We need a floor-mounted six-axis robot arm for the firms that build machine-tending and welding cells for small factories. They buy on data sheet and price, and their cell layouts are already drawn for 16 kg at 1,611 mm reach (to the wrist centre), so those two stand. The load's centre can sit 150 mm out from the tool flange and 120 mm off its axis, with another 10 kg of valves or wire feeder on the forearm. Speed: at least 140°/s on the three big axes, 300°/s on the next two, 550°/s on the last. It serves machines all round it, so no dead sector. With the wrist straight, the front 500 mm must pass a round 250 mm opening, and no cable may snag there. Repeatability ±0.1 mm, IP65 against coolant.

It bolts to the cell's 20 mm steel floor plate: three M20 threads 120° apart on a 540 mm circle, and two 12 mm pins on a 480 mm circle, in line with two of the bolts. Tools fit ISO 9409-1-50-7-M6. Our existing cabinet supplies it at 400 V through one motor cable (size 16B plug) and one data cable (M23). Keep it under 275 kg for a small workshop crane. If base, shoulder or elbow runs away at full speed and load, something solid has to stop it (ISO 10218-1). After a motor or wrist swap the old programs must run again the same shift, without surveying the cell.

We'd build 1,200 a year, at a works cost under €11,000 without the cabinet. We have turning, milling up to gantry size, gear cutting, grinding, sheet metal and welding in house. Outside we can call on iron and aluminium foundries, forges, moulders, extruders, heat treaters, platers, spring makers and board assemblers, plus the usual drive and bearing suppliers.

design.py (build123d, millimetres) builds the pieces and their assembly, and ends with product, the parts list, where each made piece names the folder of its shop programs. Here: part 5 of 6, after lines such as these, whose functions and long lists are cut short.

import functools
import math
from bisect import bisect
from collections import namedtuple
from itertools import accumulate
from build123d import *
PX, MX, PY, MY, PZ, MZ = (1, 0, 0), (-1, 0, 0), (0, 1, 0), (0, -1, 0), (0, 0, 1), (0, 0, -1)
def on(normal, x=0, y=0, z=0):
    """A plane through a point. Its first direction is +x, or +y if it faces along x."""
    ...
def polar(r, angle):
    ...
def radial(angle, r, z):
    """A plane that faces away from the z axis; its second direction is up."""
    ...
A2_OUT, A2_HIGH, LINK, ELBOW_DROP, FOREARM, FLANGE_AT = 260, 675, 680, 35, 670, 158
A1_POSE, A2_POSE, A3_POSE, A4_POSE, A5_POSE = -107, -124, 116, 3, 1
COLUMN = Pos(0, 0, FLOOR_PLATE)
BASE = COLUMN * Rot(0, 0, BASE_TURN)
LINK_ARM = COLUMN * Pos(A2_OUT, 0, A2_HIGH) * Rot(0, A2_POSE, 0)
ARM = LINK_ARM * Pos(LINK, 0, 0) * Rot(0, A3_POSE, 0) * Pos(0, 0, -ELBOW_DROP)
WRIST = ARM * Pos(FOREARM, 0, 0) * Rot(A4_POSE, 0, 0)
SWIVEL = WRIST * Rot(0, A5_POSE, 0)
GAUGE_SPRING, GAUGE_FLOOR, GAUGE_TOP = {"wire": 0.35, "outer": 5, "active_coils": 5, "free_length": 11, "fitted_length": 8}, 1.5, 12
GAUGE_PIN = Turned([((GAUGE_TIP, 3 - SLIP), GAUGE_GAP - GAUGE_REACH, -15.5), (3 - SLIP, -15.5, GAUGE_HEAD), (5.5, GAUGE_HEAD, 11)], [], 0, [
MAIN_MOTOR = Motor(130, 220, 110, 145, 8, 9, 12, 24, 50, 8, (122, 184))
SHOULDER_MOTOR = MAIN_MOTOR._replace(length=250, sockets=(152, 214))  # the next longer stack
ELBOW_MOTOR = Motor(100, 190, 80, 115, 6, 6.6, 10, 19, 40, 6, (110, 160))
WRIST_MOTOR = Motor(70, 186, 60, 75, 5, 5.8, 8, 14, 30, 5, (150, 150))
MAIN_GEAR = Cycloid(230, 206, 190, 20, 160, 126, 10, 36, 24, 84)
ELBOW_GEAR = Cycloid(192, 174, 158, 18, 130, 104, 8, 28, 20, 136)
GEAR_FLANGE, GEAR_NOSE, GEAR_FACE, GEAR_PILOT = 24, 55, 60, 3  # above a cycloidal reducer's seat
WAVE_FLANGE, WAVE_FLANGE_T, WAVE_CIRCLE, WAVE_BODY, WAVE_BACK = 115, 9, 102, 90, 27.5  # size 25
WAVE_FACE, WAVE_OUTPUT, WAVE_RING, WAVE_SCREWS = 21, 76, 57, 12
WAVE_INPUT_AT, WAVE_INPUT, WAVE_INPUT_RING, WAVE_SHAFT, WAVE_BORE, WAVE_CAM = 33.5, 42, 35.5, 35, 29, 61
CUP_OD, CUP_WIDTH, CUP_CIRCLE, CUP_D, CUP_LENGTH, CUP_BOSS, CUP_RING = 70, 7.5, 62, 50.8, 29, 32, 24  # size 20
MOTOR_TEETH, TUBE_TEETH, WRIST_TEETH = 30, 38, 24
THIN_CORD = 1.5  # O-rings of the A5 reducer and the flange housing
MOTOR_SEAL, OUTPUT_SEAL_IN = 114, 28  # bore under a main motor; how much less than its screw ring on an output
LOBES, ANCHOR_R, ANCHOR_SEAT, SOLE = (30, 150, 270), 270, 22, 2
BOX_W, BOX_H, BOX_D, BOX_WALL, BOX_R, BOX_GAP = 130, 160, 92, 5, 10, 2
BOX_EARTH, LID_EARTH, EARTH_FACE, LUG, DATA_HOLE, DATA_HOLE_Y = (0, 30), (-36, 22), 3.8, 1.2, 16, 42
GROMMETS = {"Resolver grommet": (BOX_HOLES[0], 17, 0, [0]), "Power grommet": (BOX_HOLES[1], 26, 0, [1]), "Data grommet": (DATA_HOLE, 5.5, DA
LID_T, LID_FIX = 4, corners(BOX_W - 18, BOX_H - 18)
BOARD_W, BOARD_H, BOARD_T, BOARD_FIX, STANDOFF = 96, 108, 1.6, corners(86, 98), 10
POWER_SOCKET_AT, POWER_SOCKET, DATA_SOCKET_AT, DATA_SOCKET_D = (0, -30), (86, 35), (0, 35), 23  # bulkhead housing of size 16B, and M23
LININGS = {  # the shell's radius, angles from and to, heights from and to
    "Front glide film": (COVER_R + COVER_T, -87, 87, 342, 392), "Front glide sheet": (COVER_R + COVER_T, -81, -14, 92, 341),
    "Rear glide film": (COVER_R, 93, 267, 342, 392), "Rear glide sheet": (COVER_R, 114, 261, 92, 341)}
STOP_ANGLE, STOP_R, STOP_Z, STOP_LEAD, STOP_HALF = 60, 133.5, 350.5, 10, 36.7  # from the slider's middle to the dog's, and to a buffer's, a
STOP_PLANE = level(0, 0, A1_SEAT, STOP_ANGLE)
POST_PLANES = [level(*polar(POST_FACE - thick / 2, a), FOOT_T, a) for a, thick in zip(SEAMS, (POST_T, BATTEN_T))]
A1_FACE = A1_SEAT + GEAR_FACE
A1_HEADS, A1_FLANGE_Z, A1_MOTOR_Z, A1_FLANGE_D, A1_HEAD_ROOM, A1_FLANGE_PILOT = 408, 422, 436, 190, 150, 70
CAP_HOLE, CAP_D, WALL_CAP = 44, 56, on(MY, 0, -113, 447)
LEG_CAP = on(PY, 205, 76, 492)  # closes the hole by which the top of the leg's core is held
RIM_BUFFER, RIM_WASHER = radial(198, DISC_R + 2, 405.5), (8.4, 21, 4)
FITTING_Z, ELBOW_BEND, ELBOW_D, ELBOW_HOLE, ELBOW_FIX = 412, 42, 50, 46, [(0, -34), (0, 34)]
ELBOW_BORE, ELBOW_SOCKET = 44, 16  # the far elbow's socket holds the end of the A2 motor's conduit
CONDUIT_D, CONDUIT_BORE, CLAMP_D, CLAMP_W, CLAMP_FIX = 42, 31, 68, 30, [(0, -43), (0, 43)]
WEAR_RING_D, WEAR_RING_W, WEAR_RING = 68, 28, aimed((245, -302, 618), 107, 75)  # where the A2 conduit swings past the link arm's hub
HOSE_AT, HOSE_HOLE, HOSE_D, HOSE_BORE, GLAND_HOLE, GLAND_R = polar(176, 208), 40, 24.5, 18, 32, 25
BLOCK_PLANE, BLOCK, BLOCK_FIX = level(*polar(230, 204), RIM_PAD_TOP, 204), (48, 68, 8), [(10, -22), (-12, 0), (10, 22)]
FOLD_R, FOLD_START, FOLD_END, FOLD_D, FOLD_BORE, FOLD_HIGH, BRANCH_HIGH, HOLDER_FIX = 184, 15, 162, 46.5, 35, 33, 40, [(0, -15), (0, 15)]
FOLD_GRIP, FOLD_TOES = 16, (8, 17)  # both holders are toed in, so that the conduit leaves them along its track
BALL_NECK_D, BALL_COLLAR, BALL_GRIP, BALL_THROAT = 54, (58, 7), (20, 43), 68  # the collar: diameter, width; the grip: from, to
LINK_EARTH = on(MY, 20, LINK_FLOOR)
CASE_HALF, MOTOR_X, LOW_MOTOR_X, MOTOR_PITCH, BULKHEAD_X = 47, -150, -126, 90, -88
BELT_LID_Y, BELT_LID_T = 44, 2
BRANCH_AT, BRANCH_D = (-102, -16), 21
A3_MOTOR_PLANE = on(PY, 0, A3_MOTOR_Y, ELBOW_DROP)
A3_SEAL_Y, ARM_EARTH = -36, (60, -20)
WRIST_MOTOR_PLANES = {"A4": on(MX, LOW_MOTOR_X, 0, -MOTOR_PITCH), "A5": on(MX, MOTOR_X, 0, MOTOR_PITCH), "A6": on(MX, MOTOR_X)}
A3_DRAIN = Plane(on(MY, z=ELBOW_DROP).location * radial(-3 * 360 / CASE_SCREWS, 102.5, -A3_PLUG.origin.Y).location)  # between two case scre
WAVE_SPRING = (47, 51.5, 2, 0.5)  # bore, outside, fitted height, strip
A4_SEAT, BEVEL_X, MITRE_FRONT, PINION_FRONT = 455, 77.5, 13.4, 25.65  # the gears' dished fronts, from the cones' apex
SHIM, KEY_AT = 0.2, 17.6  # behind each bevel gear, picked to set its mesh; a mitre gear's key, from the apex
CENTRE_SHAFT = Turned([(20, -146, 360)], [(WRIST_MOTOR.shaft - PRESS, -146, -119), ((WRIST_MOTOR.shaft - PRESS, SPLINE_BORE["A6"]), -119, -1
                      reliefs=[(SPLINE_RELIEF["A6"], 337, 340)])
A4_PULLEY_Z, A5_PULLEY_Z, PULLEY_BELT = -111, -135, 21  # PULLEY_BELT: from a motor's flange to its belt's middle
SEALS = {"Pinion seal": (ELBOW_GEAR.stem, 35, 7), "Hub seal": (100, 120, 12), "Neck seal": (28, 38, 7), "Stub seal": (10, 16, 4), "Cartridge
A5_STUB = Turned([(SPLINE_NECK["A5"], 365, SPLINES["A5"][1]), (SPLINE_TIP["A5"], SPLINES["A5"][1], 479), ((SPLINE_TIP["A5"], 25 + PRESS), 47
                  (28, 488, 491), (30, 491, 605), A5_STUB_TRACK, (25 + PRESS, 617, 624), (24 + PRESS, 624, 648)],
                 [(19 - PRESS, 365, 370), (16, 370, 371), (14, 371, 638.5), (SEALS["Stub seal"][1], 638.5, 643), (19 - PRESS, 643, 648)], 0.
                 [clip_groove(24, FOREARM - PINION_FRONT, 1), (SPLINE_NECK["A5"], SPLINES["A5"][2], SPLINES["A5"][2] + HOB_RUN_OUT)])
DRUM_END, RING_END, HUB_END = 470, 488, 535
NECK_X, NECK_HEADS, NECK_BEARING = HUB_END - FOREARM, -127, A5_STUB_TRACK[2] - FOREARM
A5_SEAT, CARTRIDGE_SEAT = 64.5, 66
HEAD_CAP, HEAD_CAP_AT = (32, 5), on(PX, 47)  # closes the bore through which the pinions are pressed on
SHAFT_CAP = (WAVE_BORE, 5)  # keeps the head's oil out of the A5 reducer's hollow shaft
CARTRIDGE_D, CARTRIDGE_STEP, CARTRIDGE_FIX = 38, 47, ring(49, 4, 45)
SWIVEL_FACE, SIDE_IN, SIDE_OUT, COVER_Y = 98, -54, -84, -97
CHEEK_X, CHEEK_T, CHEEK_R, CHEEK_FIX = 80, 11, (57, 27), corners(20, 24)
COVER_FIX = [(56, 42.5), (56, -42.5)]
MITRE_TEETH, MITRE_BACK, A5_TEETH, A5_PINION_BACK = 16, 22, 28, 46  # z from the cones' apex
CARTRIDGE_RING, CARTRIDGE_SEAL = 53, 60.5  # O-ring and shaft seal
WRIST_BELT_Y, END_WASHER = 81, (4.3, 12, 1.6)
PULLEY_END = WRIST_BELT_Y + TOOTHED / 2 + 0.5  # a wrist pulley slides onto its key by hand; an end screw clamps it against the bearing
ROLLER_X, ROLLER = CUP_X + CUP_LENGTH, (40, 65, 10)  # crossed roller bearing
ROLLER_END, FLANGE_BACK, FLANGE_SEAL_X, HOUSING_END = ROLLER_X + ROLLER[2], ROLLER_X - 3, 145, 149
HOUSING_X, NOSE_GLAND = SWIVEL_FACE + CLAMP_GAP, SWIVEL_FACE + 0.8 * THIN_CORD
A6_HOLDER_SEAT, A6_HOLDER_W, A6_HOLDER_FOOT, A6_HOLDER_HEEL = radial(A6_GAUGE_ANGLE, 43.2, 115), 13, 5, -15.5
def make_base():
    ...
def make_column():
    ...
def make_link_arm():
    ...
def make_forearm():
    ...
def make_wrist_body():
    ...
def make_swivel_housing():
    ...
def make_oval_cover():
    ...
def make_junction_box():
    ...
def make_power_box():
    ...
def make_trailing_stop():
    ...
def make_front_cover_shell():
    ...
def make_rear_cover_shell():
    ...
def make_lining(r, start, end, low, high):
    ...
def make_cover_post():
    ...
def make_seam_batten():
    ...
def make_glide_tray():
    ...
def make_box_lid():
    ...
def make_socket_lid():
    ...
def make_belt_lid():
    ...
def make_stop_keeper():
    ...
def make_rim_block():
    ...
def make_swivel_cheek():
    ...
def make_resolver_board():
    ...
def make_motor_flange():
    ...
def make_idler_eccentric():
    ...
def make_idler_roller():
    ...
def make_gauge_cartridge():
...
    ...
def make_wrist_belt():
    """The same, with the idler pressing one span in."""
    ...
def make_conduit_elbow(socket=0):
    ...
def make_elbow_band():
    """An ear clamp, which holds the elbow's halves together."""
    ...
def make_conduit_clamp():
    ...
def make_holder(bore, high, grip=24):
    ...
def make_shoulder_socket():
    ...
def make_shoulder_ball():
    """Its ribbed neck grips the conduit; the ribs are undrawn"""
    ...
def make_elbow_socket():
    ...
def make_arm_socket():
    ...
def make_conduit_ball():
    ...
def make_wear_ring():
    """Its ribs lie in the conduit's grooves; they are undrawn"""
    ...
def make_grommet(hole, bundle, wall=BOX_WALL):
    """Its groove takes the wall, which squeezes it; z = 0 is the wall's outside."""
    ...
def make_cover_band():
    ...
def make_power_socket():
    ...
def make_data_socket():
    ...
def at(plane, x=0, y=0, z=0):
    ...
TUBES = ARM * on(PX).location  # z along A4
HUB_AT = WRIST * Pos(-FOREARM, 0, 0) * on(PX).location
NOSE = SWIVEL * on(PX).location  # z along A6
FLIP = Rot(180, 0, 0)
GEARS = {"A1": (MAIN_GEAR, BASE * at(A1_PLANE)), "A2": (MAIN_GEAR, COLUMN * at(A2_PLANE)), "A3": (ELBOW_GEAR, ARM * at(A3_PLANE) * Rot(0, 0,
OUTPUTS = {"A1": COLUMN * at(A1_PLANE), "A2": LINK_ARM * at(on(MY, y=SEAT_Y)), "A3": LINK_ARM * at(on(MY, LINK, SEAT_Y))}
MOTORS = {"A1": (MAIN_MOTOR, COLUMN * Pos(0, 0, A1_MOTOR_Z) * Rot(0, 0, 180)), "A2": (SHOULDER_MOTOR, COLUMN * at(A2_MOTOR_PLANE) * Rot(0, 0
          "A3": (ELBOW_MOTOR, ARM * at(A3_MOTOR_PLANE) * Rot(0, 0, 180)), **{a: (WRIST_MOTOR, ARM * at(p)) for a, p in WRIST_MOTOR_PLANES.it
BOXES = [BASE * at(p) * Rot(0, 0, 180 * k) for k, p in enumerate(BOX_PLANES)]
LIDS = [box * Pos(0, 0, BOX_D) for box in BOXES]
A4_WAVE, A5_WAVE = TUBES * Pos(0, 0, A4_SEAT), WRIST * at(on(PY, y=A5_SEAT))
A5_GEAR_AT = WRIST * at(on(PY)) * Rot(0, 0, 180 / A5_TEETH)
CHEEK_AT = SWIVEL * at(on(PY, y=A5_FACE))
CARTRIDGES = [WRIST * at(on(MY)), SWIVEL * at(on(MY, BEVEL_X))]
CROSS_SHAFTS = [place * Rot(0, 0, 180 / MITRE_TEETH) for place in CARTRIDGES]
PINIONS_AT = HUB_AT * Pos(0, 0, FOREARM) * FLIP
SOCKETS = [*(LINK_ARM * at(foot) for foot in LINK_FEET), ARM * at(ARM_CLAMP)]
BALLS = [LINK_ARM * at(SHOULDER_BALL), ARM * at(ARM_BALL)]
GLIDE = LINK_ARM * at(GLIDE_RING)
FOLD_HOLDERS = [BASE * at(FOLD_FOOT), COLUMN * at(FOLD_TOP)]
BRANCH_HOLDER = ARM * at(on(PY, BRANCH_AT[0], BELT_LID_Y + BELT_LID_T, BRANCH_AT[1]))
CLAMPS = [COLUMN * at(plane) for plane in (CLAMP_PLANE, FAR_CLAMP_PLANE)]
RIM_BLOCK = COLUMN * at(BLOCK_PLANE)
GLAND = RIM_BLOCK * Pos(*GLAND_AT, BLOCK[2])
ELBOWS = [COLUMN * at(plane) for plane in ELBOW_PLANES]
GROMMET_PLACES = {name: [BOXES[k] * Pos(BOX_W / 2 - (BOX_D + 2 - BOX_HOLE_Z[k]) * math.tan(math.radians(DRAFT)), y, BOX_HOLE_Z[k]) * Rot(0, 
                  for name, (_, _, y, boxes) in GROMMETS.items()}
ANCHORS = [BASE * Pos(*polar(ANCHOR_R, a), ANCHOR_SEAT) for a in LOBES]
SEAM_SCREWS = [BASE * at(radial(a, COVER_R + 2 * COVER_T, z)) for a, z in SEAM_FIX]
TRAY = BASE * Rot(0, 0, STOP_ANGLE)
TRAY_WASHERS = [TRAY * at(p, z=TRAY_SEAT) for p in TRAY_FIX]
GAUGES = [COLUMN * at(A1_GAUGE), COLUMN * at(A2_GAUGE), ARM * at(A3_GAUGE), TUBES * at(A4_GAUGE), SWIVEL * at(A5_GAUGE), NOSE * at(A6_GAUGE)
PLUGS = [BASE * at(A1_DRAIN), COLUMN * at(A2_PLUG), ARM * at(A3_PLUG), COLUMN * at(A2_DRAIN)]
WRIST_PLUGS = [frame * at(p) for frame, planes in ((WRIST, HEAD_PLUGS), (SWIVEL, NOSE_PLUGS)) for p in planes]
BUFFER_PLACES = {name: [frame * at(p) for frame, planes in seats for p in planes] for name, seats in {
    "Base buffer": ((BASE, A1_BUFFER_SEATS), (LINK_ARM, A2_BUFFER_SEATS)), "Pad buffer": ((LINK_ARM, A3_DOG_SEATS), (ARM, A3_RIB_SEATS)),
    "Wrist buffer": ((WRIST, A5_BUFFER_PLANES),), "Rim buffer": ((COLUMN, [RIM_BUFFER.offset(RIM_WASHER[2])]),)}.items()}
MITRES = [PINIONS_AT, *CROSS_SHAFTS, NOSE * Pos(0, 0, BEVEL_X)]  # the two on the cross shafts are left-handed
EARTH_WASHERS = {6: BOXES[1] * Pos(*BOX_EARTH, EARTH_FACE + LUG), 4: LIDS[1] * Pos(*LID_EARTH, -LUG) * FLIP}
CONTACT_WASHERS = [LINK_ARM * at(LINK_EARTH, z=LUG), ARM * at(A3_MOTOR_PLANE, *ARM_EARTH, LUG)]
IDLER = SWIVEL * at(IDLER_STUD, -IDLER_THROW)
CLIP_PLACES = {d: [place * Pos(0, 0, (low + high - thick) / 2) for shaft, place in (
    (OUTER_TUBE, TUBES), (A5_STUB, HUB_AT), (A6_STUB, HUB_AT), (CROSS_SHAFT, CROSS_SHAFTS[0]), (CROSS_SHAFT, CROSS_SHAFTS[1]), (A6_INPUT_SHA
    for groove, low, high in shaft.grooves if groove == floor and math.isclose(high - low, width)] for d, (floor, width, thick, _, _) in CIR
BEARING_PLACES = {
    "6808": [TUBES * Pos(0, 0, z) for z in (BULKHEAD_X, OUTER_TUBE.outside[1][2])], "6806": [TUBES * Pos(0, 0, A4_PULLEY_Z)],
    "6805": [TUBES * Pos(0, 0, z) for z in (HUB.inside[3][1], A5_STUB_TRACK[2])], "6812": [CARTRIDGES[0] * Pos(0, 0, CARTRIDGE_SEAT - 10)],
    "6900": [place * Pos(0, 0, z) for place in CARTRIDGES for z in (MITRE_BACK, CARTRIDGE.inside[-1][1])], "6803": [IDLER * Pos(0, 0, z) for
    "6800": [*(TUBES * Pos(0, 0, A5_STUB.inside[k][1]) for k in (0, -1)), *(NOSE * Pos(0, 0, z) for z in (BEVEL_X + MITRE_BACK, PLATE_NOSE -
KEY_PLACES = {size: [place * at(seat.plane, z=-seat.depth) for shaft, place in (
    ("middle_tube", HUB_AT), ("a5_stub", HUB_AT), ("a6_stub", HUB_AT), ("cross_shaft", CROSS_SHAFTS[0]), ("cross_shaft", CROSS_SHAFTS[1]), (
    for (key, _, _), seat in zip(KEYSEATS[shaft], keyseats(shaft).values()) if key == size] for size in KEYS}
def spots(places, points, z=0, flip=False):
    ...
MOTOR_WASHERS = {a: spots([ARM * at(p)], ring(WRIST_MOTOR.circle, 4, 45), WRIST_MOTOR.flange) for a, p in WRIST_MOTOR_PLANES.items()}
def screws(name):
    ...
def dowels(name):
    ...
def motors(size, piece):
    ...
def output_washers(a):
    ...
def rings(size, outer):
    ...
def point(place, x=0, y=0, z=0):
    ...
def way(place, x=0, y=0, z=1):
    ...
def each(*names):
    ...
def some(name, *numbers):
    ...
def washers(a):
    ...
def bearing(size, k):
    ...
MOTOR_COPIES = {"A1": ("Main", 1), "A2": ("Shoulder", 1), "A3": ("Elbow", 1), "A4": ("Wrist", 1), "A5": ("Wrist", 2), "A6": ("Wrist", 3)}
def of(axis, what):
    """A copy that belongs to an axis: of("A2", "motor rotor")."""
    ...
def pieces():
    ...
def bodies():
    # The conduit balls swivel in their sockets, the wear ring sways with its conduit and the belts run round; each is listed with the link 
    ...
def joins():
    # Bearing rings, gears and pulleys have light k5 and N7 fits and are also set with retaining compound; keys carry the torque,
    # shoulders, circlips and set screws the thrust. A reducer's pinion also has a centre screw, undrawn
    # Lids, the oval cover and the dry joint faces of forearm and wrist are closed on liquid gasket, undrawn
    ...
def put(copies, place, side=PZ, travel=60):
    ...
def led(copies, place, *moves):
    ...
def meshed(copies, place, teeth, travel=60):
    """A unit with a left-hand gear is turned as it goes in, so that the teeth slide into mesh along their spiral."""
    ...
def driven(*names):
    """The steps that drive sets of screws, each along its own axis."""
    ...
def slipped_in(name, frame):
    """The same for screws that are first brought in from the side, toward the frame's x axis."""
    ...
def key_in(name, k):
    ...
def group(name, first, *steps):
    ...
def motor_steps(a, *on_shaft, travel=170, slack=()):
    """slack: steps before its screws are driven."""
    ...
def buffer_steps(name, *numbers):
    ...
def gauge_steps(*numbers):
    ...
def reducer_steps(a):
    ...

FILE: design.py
def cartridge_steps(k, fixing):
    place = CARTRIDGES[k - 1]
    return [group(f"cartridge {k}", f"Bevel cartridge-{k}", put(f"Cartridge ring-{k}", place, MZ, 30), put(bearing("6900", 2 * k - 1), place, MZ, 20), put(f"Cross shaft-{k}", place, PZ, 70),
                  put(f"Cartridge seal-{k}", place, PZ, 35), put(bearing("6900", 2 * k), place, PZ, 30), put(f"Mitre shim-{k + 1}", place, MZ, 20),
                  key_in("Small key", 2 * k), put(f"Left mitre gear-{k}", place, MZ, 20), put(f"Circlip 10-{k + 2}", place, MZ, 20), key_in("Small key", 2 * k + 1)),
            meshed(f"@cartridge {k}", place, MITRE_TEETH, 90), *driven(fixing)]


def wrist_steps():
    flange = group(
        "flange unit", "Flange housing-1", put(["Roller bearing outer-1", "Roller bearing inner-1"], NOSE, MZ), put("Flange seal-1", NOSE, PZ, 15), put("Tool flange-1", NOSE), put("Clamp disc-1", NOSE, MZ),
        put("A6 sleeve-1", NOSE, MZ), put("Flexspline-1", NOSE, MZ), *driven("Cup screw"), put("Circular spline-1", NOSE, MZ),
        group("A6 input", "A6 bearing plate-1", put(bearing("6800", 3), NOSE, MZ, 20), put(bearing("6800", 4), NOSE, PZ, 20),
              group("A6 gear shaft", "A6 input shaft-1", key_in("Small key", 6), put("Mitre gear-2", NOSE, MZ, 20), put("Circlip 10-5", NOSE, MZ, 20), put("Mitre shim-4", NOSE, PZ, 30)),
              put("@A6 gear shaft", NOSE, MZ), key_in("Small key", 7), put("Wave generator-1", NOSE, PZ, 20), put("Circlip 10-6", NOSE, PZ, 20)),
        put("@A6 input", NOSE, MZ), *driven("Spline screw"), put("Nose seal-1", NOSE, MZ, 30))
    head = group(
        "head", "Wrist body-1", put(bearing("6805", 2), TUBES, MZ, 100), put("Neck seal-1", TUBES, MZ, 100),
        group("stubs", "A5 stub-1", put("Stub seal-1", TUBES, PZ, 20), put(bearing("6800", 2), TUBES, PZ, 20), put("A6 stub-1", TUBES, MZ, 310), put(bearing("6800", 1), TUBES, MZ, 40), put("Circlip 10-1", TUBES, MZ, 40)),
        put("@stubs", TUBES, MZ, 140), put("Pinion shim-1", WRIST, PX, 110), put("Key-2", WRIST, PY, 70), led(["A5 pinion-1"], WRIST, (37, 0, 0), (0, 110, 0)), led(["Circlip 24-1"], WRIST, (25, 0, 0), (0, 110, 0)),
        put("Mitre shim-1", WRIST, PX, 80), put("Small key-1", WRIST, PY, 70), led(["Mitre gear-1"], WRIST, (16, 0, 0), (0, 100, 0)), put("Circlip 10-2", WRIST, PX, 80), put("Head cap-1", WRIST, PX, 20))
    return group(
        "wrist", "Wrist drum-1",
        group("A4 reducer", ["Wave reducer housing-1", "Wave reducer output-1", "Wave reducer input-1"], put("A4 coupling-1", TUBES, MZ, 20), *driven("A4 input screw")),
        put("@A4 reducer", TUBES, PZ, 90), *driven("A4 case screw"), put("Drum ring-1", TUBES), *driven("Ring screw"), put("Hub seal-1", TUBES),
        group("hub", "Wrist hub-1", put("Seal sleeve-1", TUBES, MZ, 30), put("Neck dowel-1", TUBES, PZ, 20)), put("@hub", TUBES), *driven("A4 output screw"), put(bearing("6805", 1), TUBES), head, put("@head", TUBES, PZ, 220), *slipped_in("Neck screw", WRIST),
        *buffer_steps("Wrist buffer", 1, 2),
        group("A5 reducer", ["Wave reducer housing-2", "Wave reducer output-2", "Wave reducer input-2"], put("Shaft cap-1", A5_WAVE, MZ, 20), put("A5 gear-1", A5_WAVE, MZ, 20), *driven("A5 input screw"),
              put("A5 case seal-1", A5_WAVE, MZ)),
        meshed("@A5 reducer", A5_WAVE, A5_TEETH), *driven("A5 case screw"), put("Swivel housing-1", WRIST, MY, 170), put(bearing("6812", 1), WRIST, MY),
        put("Swivel cheek-1", CHEEK_AT), put("Cheek dowel-1", CHEEK_AT), *driven("A5 output screw", "Cheek screw"),
        *cartridge_steps(1, "Head cartridge screw"), put("Nose dowel-1", NOSE, PZ, 20), flange, put("@flange unit", NOSE), *driven("Nose screw"), *cartridge_steps(2, "Swivel cartridge screw"),
        group("belt set", some("Wrist pulley", 1, 2), {"put": ["Wrist belt-1"], "in_place": "threaded"}), put("@belt set", WRIST, MY, 30),  # the endless belt is looped over the loose pulleys
        put(some("Pulley washer", 1, 2), WRIST, MY, 20), *driven("Pulley screw"),
        group("idler", "Idler roller-1", put(bearing("6803", 1), IDLER, MZ, 20), put(bearing("6803", 2), IDLER, PZ, 20), put("Idler eccentric-1", IDLER, PZ, 30), put("Circlip 17-1", IDLER, MZ, 20)),
        put("@idler", IDLER, PZ, 30), *driven("Idler screw"),
        put("Oval cover-1", WRIST, MY), *(led([copy], SWIVEL, (0, 45, 0), (0, 0, -2 * z)) for copy, (_, z) in zip(each("Oval cover screw"), COVER_FIX)),
        *(put(f"Wrist plug-{k + 1}", place, PZ, 15) for k, place in enumerate(WRIST_PLUGS)),
        put("A4 gauge holder-1", GAUGES[3], PZ, 15), *(put(copies, NOSE * at(A6_HOLDER_SEAT), PZ, 15) for copies in (some("Holder dowel", 1, 2), "A6 gauge holder-1")),
        *driven("A4 holder screw", "A6 holder screw"), *gauge_steps(4, 5, 6))

def order():
    forearm = group(
        "forearm", "Forearm-1", put(bearing("6808", 1), TUBES, MZ, 80), put("Outer tube-1", TUBES, PZ, 520), put("Wave spring-1", TUBES), put(bearing("6808", 2), TUBES), put("Circlip 40-1", TUBES),
        put("A4 pulley-1", TUBES, MZ, 80), put(bearing("6806", 1), TUBES, MZ), put("Middle tube-1", TUBES, PZ, 560), key_in("Key", 1), put("A5 pulley-1", TUBES, MZ), *driven("Set screw"),
        # Each belt passes behind the A5 pulley, hangs in the waist between the tubes' pulleys while it is looped over its motor's, and slides on with the motor slack
        *(step for k, a in enumerate(("A4", "A5"), 1) for step in motor_steps(a, f"Motor pulley-{k}", slack=[{"put": [f"Arm belt-{k}"], "in_place": "threaded"}])),
        group("centre shaft", "Centre shaft-1", put("Clamp collar-1", TUBES, MZ, 20)), *motor_steps("A6", "@centre shaft", travel=530),
        group("belt lid", "Belt lid-1", put("Branch holder-1", BRANCH_HOLDER), *driven("Branch holder screw")), put("@belt lid", ARM, PY), *driven("Belt lid screw", "Case drain screw"),
        put("Pinion seal-1", ARM, MY), *reducer_steps("A3"), *motor_steps("A3", "Elbow reducer pinion-1"),
        *buffer_steps("Pad buffer", 3, 4), put("Oil plug-3", PLUGS[2], PZ, 15), put("Drain plug-1", ARM * at(A3_DRAIN), PZ, 15), *gauge_steps(3),
        put(["Arm socket-1", "Conduit ball-1"], SOCKETS[2]), put("Contact washer-2", CONTACT_WASHERS[1], PZ, 15), *driven("Arm clamp screw", "Arm earth screw"))
    column = group(
        "column", "Column-1", put("Conduit holder-2", FOLD_HOLDERS[1]), *driven("Disc holder screw"),
        put(["Conduit elbow-1", "Socket elbow-1"], BASE), put(some("Conduit clamp", 1, 2), BASE), *driven("Fitting screw"), put("Rim block-1", BASE),
        put(some("Block washer", 1, 2, 3), BASE), *driven("Block bolt"), put("Hose grommet-1", GLAND, PZ, 20), put("Rim washer-1", at(RIM_BUFFER), PZ, 12),
        {"put": ["Elbow band-1"], "in_place": "opened"}, put("Hole cap-1", at(WALL_CAP), PZ, 12), put("Hole cap-2", at(LEG_CAP), PZ, 12), *driven("Rib screw"),
        *buffer_steps("Rim buffer", 1), *gauge_steps(1, 2))
    link = group("link arm", "Link arm-1", *buffer_steps("Base buffer", 3, 4), *buffer_steps("Pad buffer", 1, 2))
    return [
        {"put": ["Base-1"]}, put(["Cover post-1", "Seam batten-1", "Conduit holder-1"], BASE), *driven("Post screw", "Batten screw", "Foot holder screw"),
        put("Junction box-1", BOXES[0], PZ, 100), put("Power box-1", BOXES[1], PZ, 100), put("Box earth washer-1", BOXES[1], PZ, 100), *driven("Box screw", "Box earth screw"),
        *(put(f"{name}-{k + 1}", place, PZ, 20) for name, places in GROMMET_PLACES.items() for k, place in enumerate(places)),
        put(some("Standoff", 1, 2, 3, 4), BOXES[0], PZ, 100), put("Resolver board-1", BOXES[0], PZ, 100), *driven("Board screw"),
        *buffer_steps("Base buffer", 1, 2), put("Trailing stop-1", BASE), put("Stop keeper-1", BASE, PZ, 70), *driven("Keeper screw"),
        put("Glide tray-1", TRAY, PX), *(put(f"Tray washer-{k + 1}", place) for k, place in enumerate(TRAY_WASHERS)), *(put(copy, place) for copy, place in zip(each("Tray screw"), TRAY_WASHERS)),
        *reducer_steps("A1"), put("Pilot seal-1", BASE),
        column, put("@column", BASE, PZ, 100), *driven("A1 output screw"), put("Motor flange-1", BASE, PZ, 400), *driven("Motor flange screw"), put("Motor seal-1", BASE, PZ, 400), *motor_steps("A1", "Main reducer pinion-1"),
        *reducer_steps("A2"), put("Motor seal-2", MOTORS["A2"][1]), *motor_steps("A2", "Main reducer pinion-2"),
        link, put("@link arm", LINK_ARM, MY), put(washers("A2"), LINK_ARM, MY, 130), *driven("A2 output screw"),
        forearm, put("@forearm", ARM, PY), put(washers("A3"), LINK_ARM, MY, 130), *driven("A3 output screw"),
        led(["Shoulder socket-1", "Shoulder ball-1"], LINK_ARM, (0, 8, -3), (-95, 0, 0), (0, -120, 0)),
        led(["Elbow socket-1"], LINK_ARM, (0, -8, -3), (108, 0, 0), (0, -140, 0)) | {"turn": {"at": point(GLIDE), "axis": way(LINK_ARM), "angle": -28}},
        put("Contact washer-1", CONTACT_WASHERS[0], PZ, 130), *driven("Pad screw", "Link earth screw"),
        put("Drum dowel-1", TUBES, PZ, 20), wrist_steps(), put("@wrist", TUBES, PZ, 100), *slipped_in("Tie screw", ARM),
        *(put(f"Oil plug-{k}", PLUGS[k - 1], PZ, 15) for k in (1, 4, 2)), led(["Filler screw-1"], COLUMN, (-40, 0, 0), (0, 0, 80), (-200, 0, 0)),
        group("socket lid", "Socket lid-1", put(["Power socket-1", "Data socket-1"], LIDS[1]), put("Lid earth washer-1", EARTH_WASHERS[4], PZ, 20), *driven("Socket screw", "Lid earth screw")),
        *(step for side, outward in (("Rear", MX), ("Front", PX)) for step in (
            group(f"{side} cover", f"{side} cover shell-1", put(f"{side} glide sheet-1", BASE, PZ, 320), put(f"{side} glide film-1", BASE)), put(f"@{side} cover", BASE, outward, 300))),
        put(some("Seam washer", 1, 2), SEAM_SCREWS[0]), put(some("Seam washer", 3, 4), SEAM_SCREWS[2]), *driven("Seam screw"), {"put": ["Cover band-1"], "in_place": "opened"},
        put("Wear ring-1", COLUMN, MY), put("@socket lid", LIDS[1]), put("Box lid-1", LIDS[0]), *driven("Lid screw", "Hood screw"),
        *(led([f"Anchor {what}-{k + 1}"], BASE, (0, 0, 60), (*polar(80, a), 0)) for what in ("washer", "bolt") for k, a in enumerate(LOBES))]


# ================================================================ wiring
# Servo cables: the brake pair has a screen of its own inside the overall one; both are clamped to the plugs' metal shells, and so earthed at each end
MOTOR_CABLES = {"Main": ("6x1.5", 10.2, 6, 0.8), "Shoulder": ("6x1.5", 10.2, 7.8, 0.8), "Elbow": ("6x0.75", 8.2, 3, 0.6), "Wrist": ("6x0.5", 7.3, 1.6, 0.4)}  # cores, diameter, amps of motor and brake
MOTOR_CORES = {"U": "black", "V": "brown", "PE": "green-yellow", "BRAKE+": "red", "BRAKE-": "blue", "W": "grey"}  # the 5 + PE servo insert: 1, 2, the leading earth contact, 4, 5, 6
RESOLVER_COLOURS = ("white", "brown", "green", "yellow", "grey", "pink", "blue", "red", "black")  # four twisted pairs, and the screen's drain wire
DATA_CORES = {"+24V": "brown", "GND": "white", "RS485_A": "green", "RS485_B": "yellow"}


def resolver_nets(a):
    return ("EXC_P", "EXC_N", f"SINP_{a}", f"SINN_{a}", f"COSP_{a}", f"COSN_{a}", f"TEMP_{a}", "GND", "SCREEN")


def hold(place, spot, along=PX, by=None):
    return {**({"by": by} if by else {}), "at": point(place, *spot), "along": way(place, *along)}


def through(place, *points):
    return [point(place, *p) for p in points]


def round_base(*points):
    """Points given by radius, angle and height."""
    return [point(BASE, *polar(r, a), z) for r, a, z in points]


def conduit(*via, bore=CONDUIT_BORE):
    return {"via": list(via), "cover": f"conduit {bore}"}


def braid(*via):
    return {"via": list(via), "cover": "braid"}


def harnesses():
    ends = {"power": {"on": "Socket lid-1", "drawn": "Power socket-1", "by": "heavy-duty 41", "amps": 16, "at": point(LIDS[1], *POWER_SOCKET_AT, LID_T - 12), "out": way(LIDS[1], *MZ)},
            "base earth": {"on": "Box earth screw-1", "by": "ring M6", "at": point(BOXES[1], *BOX_EARTH, EARTH_FACE), "out": way(BOXES[1], *MY), "row": way(BOXES[1])},
            "lid earth": {"on": "Lid earth screw-1", "by": "ring M4", "at": point(LIDS[1], *LID_EARTH), "out": way(LIDS[1], *PY), "row": way(LIDS[1], *MZ)},
            "link earth": {"on": "Link earth screw-1", "by": "ring M5", "at": point(LINK_ARM * at(LINK_EARTH)), "out": way(LINK_ARM, *PX), "row": way(LINK_ARM, *MY)},
            "arm earth": {"on": "Arm earth screw-1", "by": "ring M5", "at": point(ARM * at(A3_MOTOR_PLANE), *ARM_EARTH), "out": way(ARM, 0.5, 0, 0.866), "row": way(ARM, *PY)}}
    cables = []
    for k, (a, (m, place)) in enumerate(MOTORS.items()):
        size, d, amps, brake = MOTOR_CABLES[MOTOR_COPIES[a][0]]
        for what, plug, (mouth, out, _) in zip(("power", "resolver"), ("M17 6" if m is WRIST_MOTOR else "M23 6", "M17 9"), motor_sockets(m)):
            ends[f"{a} {what}"] = {"on": of(a, "motor housing"), "by": plug, "at": point(place, *mouth), "out": way(place, *out), "keyed": "by its insert and the length of its branch"}
        ends[f"{a} board"] = {"board": "Resolver board-1", "ref": f"J{k + 1}", "keyed": "by a numbered sleeve"}
        cables += [{"kind": f"{size} screened robot cable 600 V", "d": d, "from": "power", "to": f"{a} power",
                    "cores": [[net if net == "PE" else f"{a} {net}", str(6 * k + pin), str(pin), colour, load]
                              for pin, ((net, colour), load) in enumerate(zip(MOTOR_CORES.items(), (amps, amps, 0, brake, brake, amps)), 1)]},
                   {"kind": "9x0.14 screened twisted-pair robot cable", "d": 5.6, "from": f"{a} board", "to": f"{a} resolver",
                    "cores": [[net, str(pin), str(pin), colour, 0.03] for pin, (net, colour) in enumerate(zip(resolver_nets(a), RESOLVER_COLOURS), 1)]}]
    clamped = (0, 0, ELBOW_BEND)
    holds = {
        **{f"grommet {k + 1}": hold(place, (0, 0, -BOX_WALL / 2), PZ, f"{name}-1") for k, name in enumerate(("Resolver grommet", "Power grommet")) for place in GROMMET_PLACES[name]},
        "junction": hold(BASE * at(radial(42, FOLD_R, 128)), (0, 0, 0), (-0.45, -0.9, 0)),
        **{f"loop {k + 1}": hold(place, (0, 0, FOLD_HIGH), by=f"Conduit holder-{k + 1}") for k, place in enumerate(FOLD_HOLDERS)},
        **{f"clamp {k + 1}": hold(place, clamped, by=f"Conduit clamp-{k + 1}") for k, place in enumerate(CLAMPS)},
        "shoulder ball": hold(BALLS[0], (0, 0, sum(BALL_GRIP) / 2), PZ, "Shoulder ball-1"),
        "arm ball": hold(BALLS[1], (0, 0, 0), PZ, "Conduit ball-1"),
        "elbow": hold(ELBOWS[1], (ELBOW_BEND + ELBOW_SOCKET / 2, 0, ELBOW_BEND), by="Socket elbow-1"),
        "gland": hold(GLAND, (0, 0, -BLOCK[2] / 2), PZ, "Hose grommet-1"),
        "A1 fork": hold(COLUMN, (-92, 30, 516), (0.3, 0.93, 0.2)),
        "A2 fork": hold(COLUMN, (80, 176, 456)),
        "A3 fork": hold(ARM, (62, 108, -32), (-0.95, -0.2, -0.2)),
        "branch": hold(BRANCH_HOLDER, (0, 0, BRANCH_HIGH), by="Branch holder-1")}
    runs = [
        *([f"{a} board", length, "grommet 1"] for a, length in zip(MOTORS, (135, 135, 145, 120, 120, 130))), ["power", 116, "grommet 2"], ["base earth", 105, "grommet 2"], ["power", 150, "lid earth"],
        ["grommet 1", 141, *round_base((180, 44, 200)), "junction"], ["grommet 2", 155, "junction"], ["junction", 114, "loop 1"],
        # Over A1's range the fold rolls from one box nearly to the other, and touches neither
        conduit("loop 1", 1222, *round_base(*((176, a, z) for a, z in ((-12, 66), (-40, 68), (-68, 112), (-82, 216), (-68, 320), *((a, 364) for a in range(-42, 140, 28))))), "loop 2", bore=FOLD_BORE),
        conduit("loop 2", 200, *through(COLUMN, (-188, -5, 354), (-170, -60, 360)), "gland", 186, *through(COLUMN, (-132, -54, 498), (-110, -12, 512)), "A1 fork", bore=HOSE_BORE),
        ["A1 fork", 315, *through(COLUMN, (-70, 90, 545), (-48, 135, 556), (-78, 168, 558), (-109, 135, 558)), "A1 power"],
        ["A1 fork", 255, *through(COLUMN, (-74, 85, 550), (-62, 135, 590), (-82, 148, 615), (-99, 118, 620)), "A1 resolver"],
        ["loop 2", 190, *through(COLUMN, (-190, 2, 370)), *through(ELBOWS[1], (0, 0, -8), (12, 0, 30)), "elbow"],
        conduit("elbow", 272, *through(COLUMN, (-146, 104, 450), (-80, 164, 450)), "clamp 2", 61, "A2 fork"),
        ["A2 fork", 165, "A2 power"], ["A2 fork", 170, "A2 resolver"],
        braid("loop 2", 324, *through(COLUMN, (-196, 0, 358), (-183, -72, 356), (-146, -130, 366)), *through(ELBOWS[0], (0, 0, -10), (12, 0, 30), (ELBOW_BEND, 0, ELBOW_BEND)), "clamp 1"),
        conduit("clamp 1", 580, *through(COLUMN, (20, -189, 456), (93, -226, 467), (160, -265, 497), (213, -295, 551)), *through(COLUMN * at(WEAR_RING), (0, 0, 0)), "shoulder ball"),
        ["shoulder ball", 222, *through(LINK_ARM, (118, -176, 26), (128, -160, 44), (100, -144, 48), (63, -152, 22)), "link earth"],
        conduit("shoulder ball", 1189, *through(LINK_ARM, (200, -150, 20), (360, -146, 28), (510, -146, 22)), point(GLIDE),
                *through(COLUMN, (-100, -204, 1212), (-86, -272, 1285), (-18, -310, 1330), (62, -270, 1328), (92, -195, 1303), (72, -105, 1294)), "arm ball"),
        braid("arm ball", 335, *through(ARM, (135, 30, 122), (115, 95, 105), (115, 135, 45), (100, 125, -15)), "A3 fork", 175, "branch"),
        ["A3 fork", 235, *through(ARM, (0, 130, -85), (-50, 163, -108)), "A3 power"], ["A3 fork", 245, *through(ARM, (0, 150, -75), (-52, 208, -92)), "A3 resolver"],
        ["arm ball", 175, *through(ARM, (135, 20, 112), (105, 58, 108), (84, 68, 92)), "arm earth"],
        *(["branch", length, f"{a} {what}"] for a, lengths in (("A4", (150, 130)), ("A5", (170, 195)), ("A6", (135, 140))) for what, length in zip(("power", "resolver"), lengths))]
    earth = [["PE", f"power.{pin}", f"{end} earth.1", "2.5 mm2 flex green-yellow"] for pin, end in ((41, "base"), (37, "link"), (38, "arm"), (39, "lid"))]  # 41: the shell's leading contact
    data = {
        "name": "Data lead", "after": each("Tie screw")[-1],
        "ends": {"board": {"board": "Resolver board-1", "ref": "J7"},
                 "socket": {"on": "Socket lid-1", "drawn": "Data socket-1", "by": "M23 4", "at": point(LIDS[1], *DATA_SOCKET_AT, LID_T - 10), "out": way(LIDS[1], *MZ)}},
        "holds": {f"grommet {k + 1}": hold(place, (0, 0, -BOX_WALL / 2), PZ, f"Data grommet-{k + 1}") for k, place in enumerate(GROMMET_PLACES["Data grommet"])},
        "runs": [["board", 118, "grommet 1", 215, *round_base((182, 34, 268), (152, 45, 230), (182, 56, 192)), "grommet 2", 114, "socket"]],
        "cables": [{"kind": "4x0.25 screened cable", "d": 5.3, "from": "board", "to": "socket",
                    "cores": [[net, str(pin), str(pin), colour, 0.5 if pin < 3 else 0.05] for pin, (net, colour) in enumerate(DATA_CORES.items(), 1)]}]}
    return [{"name": "Cable set", "after": each("Tie screw")[-1], "ends": ends, "holds": holds, "runs": runs, "wires": earth, "cables": cables}, data]


if __name__ == "__main__":
    mitre_gear, left_mitre_gear = make_mitre_gear(), make_left_mitre_gear()
    assembly = Compound(children=[
        BASE * make_base(),  # Base-1
        *[place * make_washer(20) for place in ANCHORS],  # Anchor washer
        BASE * at(POST_PLANES[0]) * make_cover_post(),  # Cover post-1
        BASE * at(POST_PLANES[1]) * make_seam_batten(),  # Seam batten-1
        BASE * make_front_cover_shell(),  # Front cover shell-1
        BASE * make_rear_cover_shell(),  # Rear cover shell-1
        BASE * make_lining(*LININGS["Front glide film"]),  # Front glide film-1
        BASE * make_lining(*LININGS["Front glide sheet"]),  # Front glide sheet-1
        BASE * make_lining(*LININGS["Rear glide film"]),  # Rear glide film-1
        BASE * make_lining(*LININGS["Rear glide sheet"]),  # Rear glide sheet-1
        BASE * make_cover_band(),  # Cover band-1
        *[place * make_washer(6) for place in SEAM_SCREWS],  # Seam washer
        BOXES[0] * make_junction_box(),  # Junction box-1
        BOXES[1] * make_power_box(),  # Power box-1
        EARTH_WASHERS[6] * make_lock_washer(6),  # Box earth washer-1
        EARTH_WASHERS[4] * make_lock_washer(4),  # Lid earth washer-1
        *[place * make_lock_washer(5) for place in CONTACT_WASHERS],  # Contact washer
        *[place * make_grommet(*GROMMETS["Resolver grommet"][:2]) for place in GROMMET_PLACES["Resolver grommet"]],  # Resolver grommet
        *[place * make_grommet(*GROMMETS["Power grommet"][:2]) for place in GROMMET_PLACES["Power grommet"]],  # Power grommet
        *[place * make_grommet(*GROMMETS["Data grommet"][:2]) for place in GROMMET_PLACES["Data grommet"]],  # Data grommet
        LIDS[0] * make_box_lid(),  # Box lid-1
        LIDS[1] * make_socket_lid(),  # Socket lid-1
        LIDS[1] * Pos(0, 0, LID_T) * make_power_socket(),  # Power socket-1
        LIDS[1] * Pos(0, 0, LID_T) * make_data_socket(),  # Data socket-1
        *[place * make_standoff() for place in spots(BOXES[:1], BOARD_FIX, BOX_WALL)],  # Standoff
        BOXES[0] * Pos(0, 0, BOX_WALL + STANDOFF) * make_resolver_board(),  # Resolver board-1
        BASE * Rot(0, 0, STOP_ANGLE) * make_trailing_stop(),  # Trailing stop-1
        BASE * at(STOP_PLANE) * make_stop_keeper(),  # Stop keeper-1
        TRAY * make_glide_tray(),  # Glide tray-1
        *[place * make_washer(5) for place in TRAY_WASHERS],  # Tray washer
        *[MOTORS[a][1] * Pos(0, 0, -0.8) * make_o_ring(MOTOR_SEAL) for a in ("A1", "A2")],  # Motor seal
        COLUMN * Pos(0, 0, A1_FACE + 0.7) * make_o_ring(A1_FLANGE_PILOT),  # Pilot seal-1
        *[place * make_buffer("Base buffer") for place in BUFFER_PLACES["Base buffer"]],  # Base buffer
        *[place * make_buffer("Pad buffer") for place in BUFFER_PLACES["Pad buffer"]],  # Pad buffer
        *[place * make_buffer("Wrist buffer") for place in BUFFER_PLACES["Wrist buffer"]],  # Wrist buffer
        *[place * make_buffer("Rim buffer") for place in BUFFER_PLACES["Rim buffer"]],  # Rim buffer
        COLUMN * make_column(),  # Column-1
        COLUMN * Pos(0, 0, A1_FLANGE_Z) * make_motor_flange(),  # Motor flange-1
        RIM_BLOCK * make_rim_block(),  # Rim block-1
        *[place * make_washer(10) for place in spots([RIM_BLOCK], BLOCK_FIX, BLOCK[2])],  # Block washer
        GLAND * make_grommet(GLAND_HOLE, HOSE_D, BLOCK[2]),  # Hose grommet-1
        COLUMN * at(RIM_BUFFER) * tube(*RIM_WASHER[:2], 0, RIM_WASHER[2]),  # Rim washer-1
        ELBOWS[0] * make_conduit_elbow(),  # Conduit elbow-1
        ELBOWS[0] * make_elbow_band(),  # Elbow band-1
        *[COLUMN * at(plane) * make_hole_cap() for plane in (WALL_CAP, LEG_CAP)],  # Hole cap
        ELBOWS[1] * make_conduit_elbow(ELBOW_SOCKET),  # Socket elbow-1
        *[place * make_conduit_clamp() for place in CLAMPS],  # Conduit clamp
        *[place * make_holder(FOLD_D, FOLD_HIGH, FOLD_GRIP) for place in FOLD_HOLDERS],  # Conduit holder
        SOCKETS[0] * make_shoulder_socket(),  # Shoulder socket-1
        SOCKETS[1] * make_elbow_socket(),  # Elbow socket-1
        SOCKETS[2] * make_arm_socket(),  # Arm socket-1
        BALLS[0] * make_shoulder_ball(),  # Shoulder ball-1
        BALLS[1] * make_conduit_ball(),  # Conduit ball-1
        COLUMN * at(WEAR_RING) * make_wear_ring(),  # Wear ring-1
        LINK_ARM * make_link_arm(),  # Link arm-1
        ARM * make_forearm(),  # Forearm-1
        ARM * at(on(MY, y=BELT_LID_Y + BELT_LID_T)) * make_belt_lid(),  # Belt lid-1
        BRANCH_HOLDER * make_holder(BRANCH_D, BRANCH_HIGH),  # Branch holder-1
        *[place * make_gauge_cartridge() for place in GAUGES],  # Gauge cartridge
        *[place * make_gauge_pin() for place in GAUGES],  # Gauge pin
        *[place * Pos(0, 0, GAUGE_FLOOR) * make_gauge_spring() for place in GAUGES],  # Gauge spring
        *[place * Pos(0, 0, GAUGE_PIN.grooves[0][1]) * make_gauge_clip() for place in GAUGES],  # Gauge clip
        *[place * make_gauge_cap() for place in GAUGES],  # Gauge cap
        GAUGES[3] * make_a4_gauge_holder(),  # A4 gauge holder-1
        NOSE * at(A6_HOLDER_SEAT) * make_a6_gauge_holder(),  # A6 gauge holder-1
        *[place * make_set_screw(8, 8) for place in WRIST_PLUGS],  # Wrist plug
        *[place * make_oil_plug() for place in PLUGS],  # Oil plug
        ARM * at(A3_DRAIN) * make_set_screw(8, 8),  # Drain plug-1
        *[GEARS[a][1] * make_cycloid_case(MAIN_GEAR) for a in ("A1", "A2")],  # Main reducer case
        *[OUTPUTS[a] * make_cycloid_output(MAIN_GEAR) for a in ("A1", "A2")],  # Main reducer output
        *[MOTORS[a][1] * make_cycloid_pinion(MAIN_GEAR, MAIN_MOTOR) for a in ("A1", "A2")],  # Main reducer pinion
        *[GEARS[a][1] * Pos(0, 0, -8) * make_o_ring(MAIN_GEAR.body - 3) for a in ("A1", "A2")],  # Main case seal
        *[OUTPUTS[a] * Pos(0, 0, GEAR_FACE - 0.7) * make_o_ring(MAIN_GEAR.ring - OUTPUT_SEAL_IN) for a in ("A1", "A2")],  # Main output seal
        *[GEARS[a][1] * make_cycloid_case(ELBOW_GEAR) for a in ("A3",)],  # Elbow reducer case
        *[OUTPUTS[a] * make_cycloid_output(ELBOW_GEAR) for a in ("A3",)],  # Elbow reducer output
        *motors(ELBOW_MOTOR, make_cycloid_pinion(ELBOW_GEAR, ELBOW_MOTOR)),  # Elbow reducer pinion
        *[GEARS[a][1] * Pos(0, 0, -8) * make_o_ring(ELBOW_GEAR.body - 3) for a in ("A3",)],  # Elbow case seal
        *[OUTPUTS[a] * Pos(0, 0, GEAR_FACE - 0.7) * make_o_ring(ELBOW_GEAR.ring - OUTPUT_SEAL_IN) for a in ("A3",)],  # Elbow output seal
        *motors(MAIN_MOTOR, make_motor_housing(MAIN_MOTOR)),  # Main motor housing
        *motors(MAIN_MOTOR, make_motor_rotor(MAIN_MOTOR)),  # Main motor rotor
        *motors(MAIN_MOTOR, make_motor_inside(MAIN_MOTOR, "stator")),  # Main motor stator
        *motors(MAIN_MOTOR, make_motor_inside(MAIN_MOTOR, "brake")),  # Main motor brake
        *motors(MAIN_MOTOR, make_motor_inside(MAIN_MOTOR, "resolver")),  # Main motor resolver
        *motors(MAIN_MOTOR, make_motor_inside(MAIN_MOTOR, "front bearing")),  # Main motor front bearing
        *motors(MAIN_MOTOR, make_motor_inside(MAIN_MOTOR, "rear bearing")),  # Main motor rear bearing
        *motors(SHOULDER_MOTOR, make_motor_housing(SHOULDER_MOTOR)),  # Shoulder motor housing
        *motors(SHOULDER_MOTOR, make_motor_rotor(SHOULDER_MOTOR)),  # Shoulder motor rotor
        *motors(SHOULDER_MOTOR, make_motor_inside(SHOULDER_MOTOR, "stator")),  # Shoulder motor stator
        *motors(SHOULDER_MOTOR, make_motor_inside(SHOULDER_MOTOR, "brake")),  # Shoulder motor brake
        *motors(SHOULDER_MOTOR, make_motor_inside(SHOULDER_MOTOR, "resolver")),  # Shoulder motor resolver
        *motors(SHOULDER_MOTOR, make_motor_inside(SHOULDER_MOTOR, "front bearing")),  # Shoulder motor front bearing
        *motors(SHOULDER_MOTOR, make_motor_inside(SHOULDER_MOTOR, "rear bearing")),  # Shoulder motor rear bearing
        *motors(ELBOW_MOTOR, make_motor_housing(ELBOW_MOTOR)),  # Elbow motor housing
        *motors(ELBOW_MOTOR, make_motor_rotor(ELBOW_MOTOR)),  # Elbow motor rotor
        *motors(ELBOW_MOTOR, make_motor_inside(ELBOW_MOTOR, "stator")),  # Elbow motor stator
        *motors(ELBOW_MOTOR, make_motor_inside(ELBOW_MOTOR, "brake")),  # Elbow motor brake
        *motors(ELBOW_MOTOR, make_motor_inside(ELBOW_MOTOR, "resolver")),  # Elbow motor resolver
        *motors(ELBOW_MOTOR, make_motor_inside(ELBOW_MOTOR, "front bearing")),  # Elbow motor front bearing
        *motors(ELBOW_MOTOR, make_motor_inside(ELBOW_MOTOR, "rear bearing")),  # Elbow motor rear bearing
        *motors(WRIST_MOTOR, make_motor_housing(WRIST_MOTOR)),  # Wrist motor housing
        *[MOTORS[a][1] * Rot(0, 0, -A4_POSE * (a == "A6")) * make_motor_rotor(WRIST_MOTOR) for a in WRIST_MOTOR_PLANES],  # Wrist motor rotor
        *motors(WRIST_MOTOR, make_motor_inside(WRIST_MOTOR, "stator")),  # Wrist motor stator
        *motors(WRIST_MOTOR, make_motor_inside(WRIST_MOTOR, "brake")),  # Wrist motor brake
        *motors(WRIST_MOTOR, make_motor_inside(WRIST_MOTOR, "resolver")),  # Wrist motor resolver
        *motors(WRIST_MOTOR, make_motor_inside(WRIST_MOTOR, "front bearing")),  # Wrist motor front bearing
        *motors(WRIST_MOTOR, make_motor_inside(WRIST_MOTOR, "rear bearing")),  # Wrist motor rear bearing
        *[MOTORS[a][1] * make_motor_pulley() for a in ("A4", "A5")],  # Motor pulley
        TUBES * Pos(0, 0, LOW_MOTOR_X + PULLEY_BELT) * Rot(0, 0, -90) * make_belt(TUBE_TEETH, MOTOR_TEETH, MOTOR_PITCH),  # Arm belt-1
        TUBES * Pos(0, 0, MOTOR_X + PULLEY_BELT) * Rot(0, 0, 90) * make_belt(TUBE_TEETH, MOTOR_TEETH, MOTOR_PITCH),  # Arm belt-2
        TUBES * make_a4_pulley(),  # A4 pulley-1
        HUB_AT * make_a5_pulley(),  # A5 pulley-1
        TUBES * make_outer_tube(),  # Outer tube-1
        HUB_AT * make_middle_tube(),  # Middle tube-1
        HUB_AT * make_centre_shaft(),  # Centre shaft-1
        HUB_AT * Pos(0, 0, CENTRE_SHAFT.outside[0][1]) * make_clamp_collar(),  # Clamp collar-1

        BEARING_PLACES["6808"][1] * Pos(0, 0, -WAVE_SPRING[2]) * make_wave_spring(),  # Wave spring-1
        TUBES * make_a4_coupling(),  # A4 coupling-1
        HUB_AT * make_a5_stub(),  # A5 stub-1
        HUB_AT * make_a6_stub(),  # A6 stub-1
        ARM * at(on(PY, 0, A3_SEAL_Y, ELBOW_DROP)) * make_shaft_seal("Pinion seal"),  # Pinion seal-1
        TUBES * make_wrist_drum(),  # Wrist drum-1
        TUBES * make_drum_ring(),  # Drum ring-1
        TUBES * Pos(0, 0, RING_END - 12) * make_shaft_seal("Hub seal"),  # Hub seal-1
        HUB_AT * make_wrist_hub(),  # Wrist hub-1
        HUB_AT * make_seal_sleeve(),  # Seal sleeve-1
        WRIST * at(on(MX, NECK_BEARING - 1)) * make_shaft_seal("Neck seal"),  # Neck seal-1
        HUB_AT * Pos(0, 0, A5_STUB.inside[-2][1] + SEALS["Stub seal"][2]) * FLIP * make_shaft_seal("Stub seal"),  # Stub seal-1
        *[place * Pos(0, 0, CARTRIDGE_SEAL) * make_shaft_seal("Cartridge seal") for place in CARTRIDGES],  # Cartridge seal
        *[place * Pos(0, 0, CARTRIDGE_RING) * make_o_ring(CARTRIDGE_D - 3) for place in CARTRIDGES],  # Cartridge ring
        WRIST * at(HEAD_CAP_AT) * make_end_cap(*HEAD_CAP),  # Head cap-1
        A5_WAVE * Pos(0, 0, SHAFT_CAP[1] + 1 - WAVE_INPUT_AT) * make_end_cap(*SHAFT_CAP),  # Shaft cap-1
        A5_WAVE * Pos(0, 0, -0.6) * make_o_ring(WAVE_BODY, THIN_CORD),  # A5 case seal-1
        *[place * make_wave_housing() for place in (A4_WAVE, A5_WAVE)],  # Wave reducer housing
        *[place * make_wave_output() for place in (HUB_AT * Pos(0, 0, A4_SEAT), CHEEK_AT * Pos(0, 0, -WAVE_FACE))],  # Wave reducer output
        *[place * make_wave_input() for place in (A4_WAVE, A5_GEAR_AT * Pos(0, 0, A5_SEAT))],  # Wave reducer input
        WRIST * make_wrist_body(),  # Wrist body-1
        PINIONS_AT * make_a5_pinion(),  # A5 pinion-1
        A5_GEAR_AT * make_a5_gear(),  # A5 gear-1
        *[place * mitre_gear for place in (MITRES[0], MITRES[-1])],  # Mitre gear
        *[place * left_mitre_gear for place in CROSS_SHAFTS],  # Left mitre gear
        *[place * Pos(0, 0, MITRE_BACK) * tube(10.1, 13, -SHIM, 0) for place in MITRES],  # Mitre shim
        PINIONS_AT * Pos(0, 0, A5_PINION_BACK) * tube(24.1, 28, -SHIM, 0),  # Pinion shim-1
        *[place * make_bevel_cartridge() for place in CARTRIDGES],  # Bevel cartridge
        *[place * make_cross_shaft() for place in CROSS_SHAFTS],  # Cross shaft
        *[place * make_wrist_pulley() for place in CROSS_SHAFTS],  # Wrist pulley
        *[place * Pos(0, 0, PULLEY_END) * tube(*END_WASHER[:2], 0, END_WASHER[2]) for place in CROSS_SHAFTS],  # Pulley washer
        SWIVEL * at(on(MY, y=-WRIST_BELT_Y)) * make_wrist_belt(),  # Wrist belt-1
        IDLER * make_idler_eccentric(),  # Idler eccentric-1
        IDLER * make_idler_roller(),  # Idler roller-1
        *[place * make_circlip(10) for place in CLIP_PLACES[10]],  # Circlip 10
        *[place * make_circlip(17) for place in CLIP_PLACES[17]],  # Circlip 17
        *[place * make_circlip(24) for place in CLIP_PLACES[24]],  # Circlip 24
        *[place * make_circlip(40) for place in CLIP_PLACES[40]],  # Circlip 40
        SWIVEL * make_swivel_housing(),  # Swivel housing-1
        CHEEK_AT * make_swivel_cheek(),  # Swivel cheek-1
        CHEEK_AT * Pos(CHEEK_X, 0, -9) * make_dowel(6, 20),  # Cheek dowel-1
        *dowels("Drum dowel"),  # Drum dowel
        *dowels("Neck dowel"),  # Neck dowel
        *dowels("Nose dowel"),  # Nose dowel
        *dowels("Holder dowel"),  # Holder dowel
        SWIVEL * make_oval_cover(),  # Oval cover-1
        NOSE * make_a6_bearing_plate(),  # A6 bearing plate-1
        NOSE * make_a6_input_shaft(),  # A6 input shaft-1
        NOSE * make_wave_generator(),  # Wave generator-1
        NOSE * make_circular_spline(),  # Circular spline-1
        NOSE * make_flexspline(),  # Flexspline-1
        NOSE * make_a6_sleeve(),  # A6 sleeve-1
        NOSE * make_flange_housing(),  # Flange housing-1
        NOSE * Pos(0, 0, (SWIVEL_FACE + NOSE_GLAND) / 2) * make_o_ring(CUP_OD, THIN_CORD),  # Nose seal-1
        NOSE * Pos(0, 0, ROLLER_X) * make_bearing_ring(ROLLER, True),  # Roller bearing outer-1
        NOSE * Pos(0, 0, ROLLER_X) * make_bearing_ring(ROLLER, False),  # Roller bearing inner-1
        NOSE * make_clamp_disc(),  # Clamp disc-1
        NOSE * make_tool_flange(),  # Tool flange-1
        NOSE * Pos(0, 0, FLANGE_SEAL_X) * make_shaft_seal("Flange seal"),  # Flange seal-1
        *rings("6800", True),  # Bearing 6800 outer
        *rings("6800", False),  # Bearing 6800 inner
        *rings("6900", True),  # Bearing 6900 outer
        *rings("6900", False),  # Bearing 6900 inner
        *rings("6803", True),  # Bearing 6803 outer
        *rings("6803", False),  # Bearing 6803 inner
        *rings("6805", True),  # Bearing 6805 outer
        *rings("6805", False),  # Bearing 6805 inner
        *rings("6806", True),  # Bearing 6806 outer
        *rings("6806", False),  # Bearing 6806 inner
        *rings("6808", True),  # Bearing 6808 outer
        *rings("6808", False),  # Bearing 6808 inner
        *rings("6812", True),  # Bearing 6812 outer
        *rings("6812", False),  # Bearing 6812 inner
        *[place * make_key("3x3x8") for place in KEY_PLACES["3x3x8"]],  # Small key
        *[place * make_key("4x4x10") for place in KEY_PLACES["4x4x10"]],  # Key
        *screws("A1 case screw"),  # A1 case screw
        *screws("A2 case screw"),  # A2 case screw
        *screws("A3 case screw"),  # A3 case screw
        *screws("A1 output screw"),  # A1 output screw
        *screws("A2 output screw"),  # A2 output screw
        *screws("A3 output screw"),  # A3 output screw
        *output_washers("A2"),  # A2 output washer
        *output_washers("A3"),  # A3 output washer
        *[place * make_washer(WRIST_MOTOR.screw) for place in MOTOR_WASHERS["A4"]],  # A4 motor washer
        *[place * make_washer(WRIST_MOTOR.screw) for place in MOTOR_WASHERS["A5"]],  # A5 motor washer
        *[place * make_washer(WRIST_MOTOR.screw) for place in MOTOR_WASHERS["A6"]],  # A6 motor washer
        *screws("A1 motor screw"),  # A1 motor screw
        *screws("A2 motor screw"),  # A2 motor screw
        *screws("A3 motor screw"),  # A3 motor screw
        *screws("A4 motor screw"),  # A4 motor screw
        *screws("A5 motor screw"),  # A5 motor screw
        *screws("A6 motor screw"),  # A6 motor screw
        *screws("Motor flange screw"),  # Motor flange screw
        *screws("Anchor bolt"),  # Anchor bolt
        *screws("Post screw"),  # Post screw
        *screws("Batten screw"),  # Batten screw
        *screws("Tray screw"),  # Tray screw
        *screws("Rib screw"),  # Rib screw
        *screws("Case drain screw"),  # Case drain screw
        *screws("Seam screw"),  # Seam screw
        *screws("Box screw"),  # Box screw
        *screws("Lid screw"),  # Lid screw
        *screws("Hood screw"),  # Hood screw
        *screws("Board screw"),  # Board screw
        *screws("Socket screw"),  # Socket screw
        *screws("Box earth screw"),  # Box earth screw
        *screws("Arm earth screw"),  # Arm earth screw
        *screws("Block bolt"),  # Block bolt
        *screws("Fitting screw"),  # Fitting screw
        *screws("Arm clamp screw"),  # Arm clamp screw
        *screws("Foot holder screw"),  # Foot holder screw
        *screws("Disc holder screw"),  # Disc holder screw
        *screws("Pad screw"),  # Pad screw
        *screws("Branch holder screw"),  # Branch holder screw
        *screws("Belt lid screw"),  # Belt lid screw
        *screws("A4 case screw"),  # A4 case screw
        *screws("A5 case screw"),  # A5 case screw
        *screws("A4 input screw"),  # A4 input screw
        *screws("A5 input screw"),  # A5 input screw
        *screws("A4 output screw"),  # A4 output screw
        *screws("A5 output screw"),  # A5 output screw
        *screws("Tie screw"),  # Tie screw
        *screws("Ring screw"),  # Ring screw
        *screws("Neck screw"),  # Neck screw
        *screws("Head cartridge screw"),  # Head cartridge screw
        *screws("Swivel cartridge screw"),  # Swivel cartridge screw
        *screws("Cheek screw"),  # Cheek screw
        *screws("Oval cover screw"),  # Oval cover screw
        *screws("Nose screw"),  # Nose screw
        *screws("Spline screw"),  # Spline screw
        *screws("Set screw"),  # Set screw
        *screws("Link earth screw"),  # Link earth screw
        *screws("Filler screw"),  # Filler screw
        *screws("Keeper screw"),  # Keeper screw
        *screws("Lid earth screw"),  # Lid earth screw
        *screws("A4 holder screw"),  # A4 holder screw
        *screws("A6 holder screw"),  # A6 holder screw
        *screws("Idler screw"),  # Idler screw
        *screws("Pulley screw"),  # Pulley screw
        *screws("Cup screw"),  # Cup screw
    ])

    product = {
        "name": "Six-axis industrial robot arm, 16 kg",
        "yearly": 1200,
        "pieces": pieces(),
        "bodies": bodies(),
        "joins": joins(),
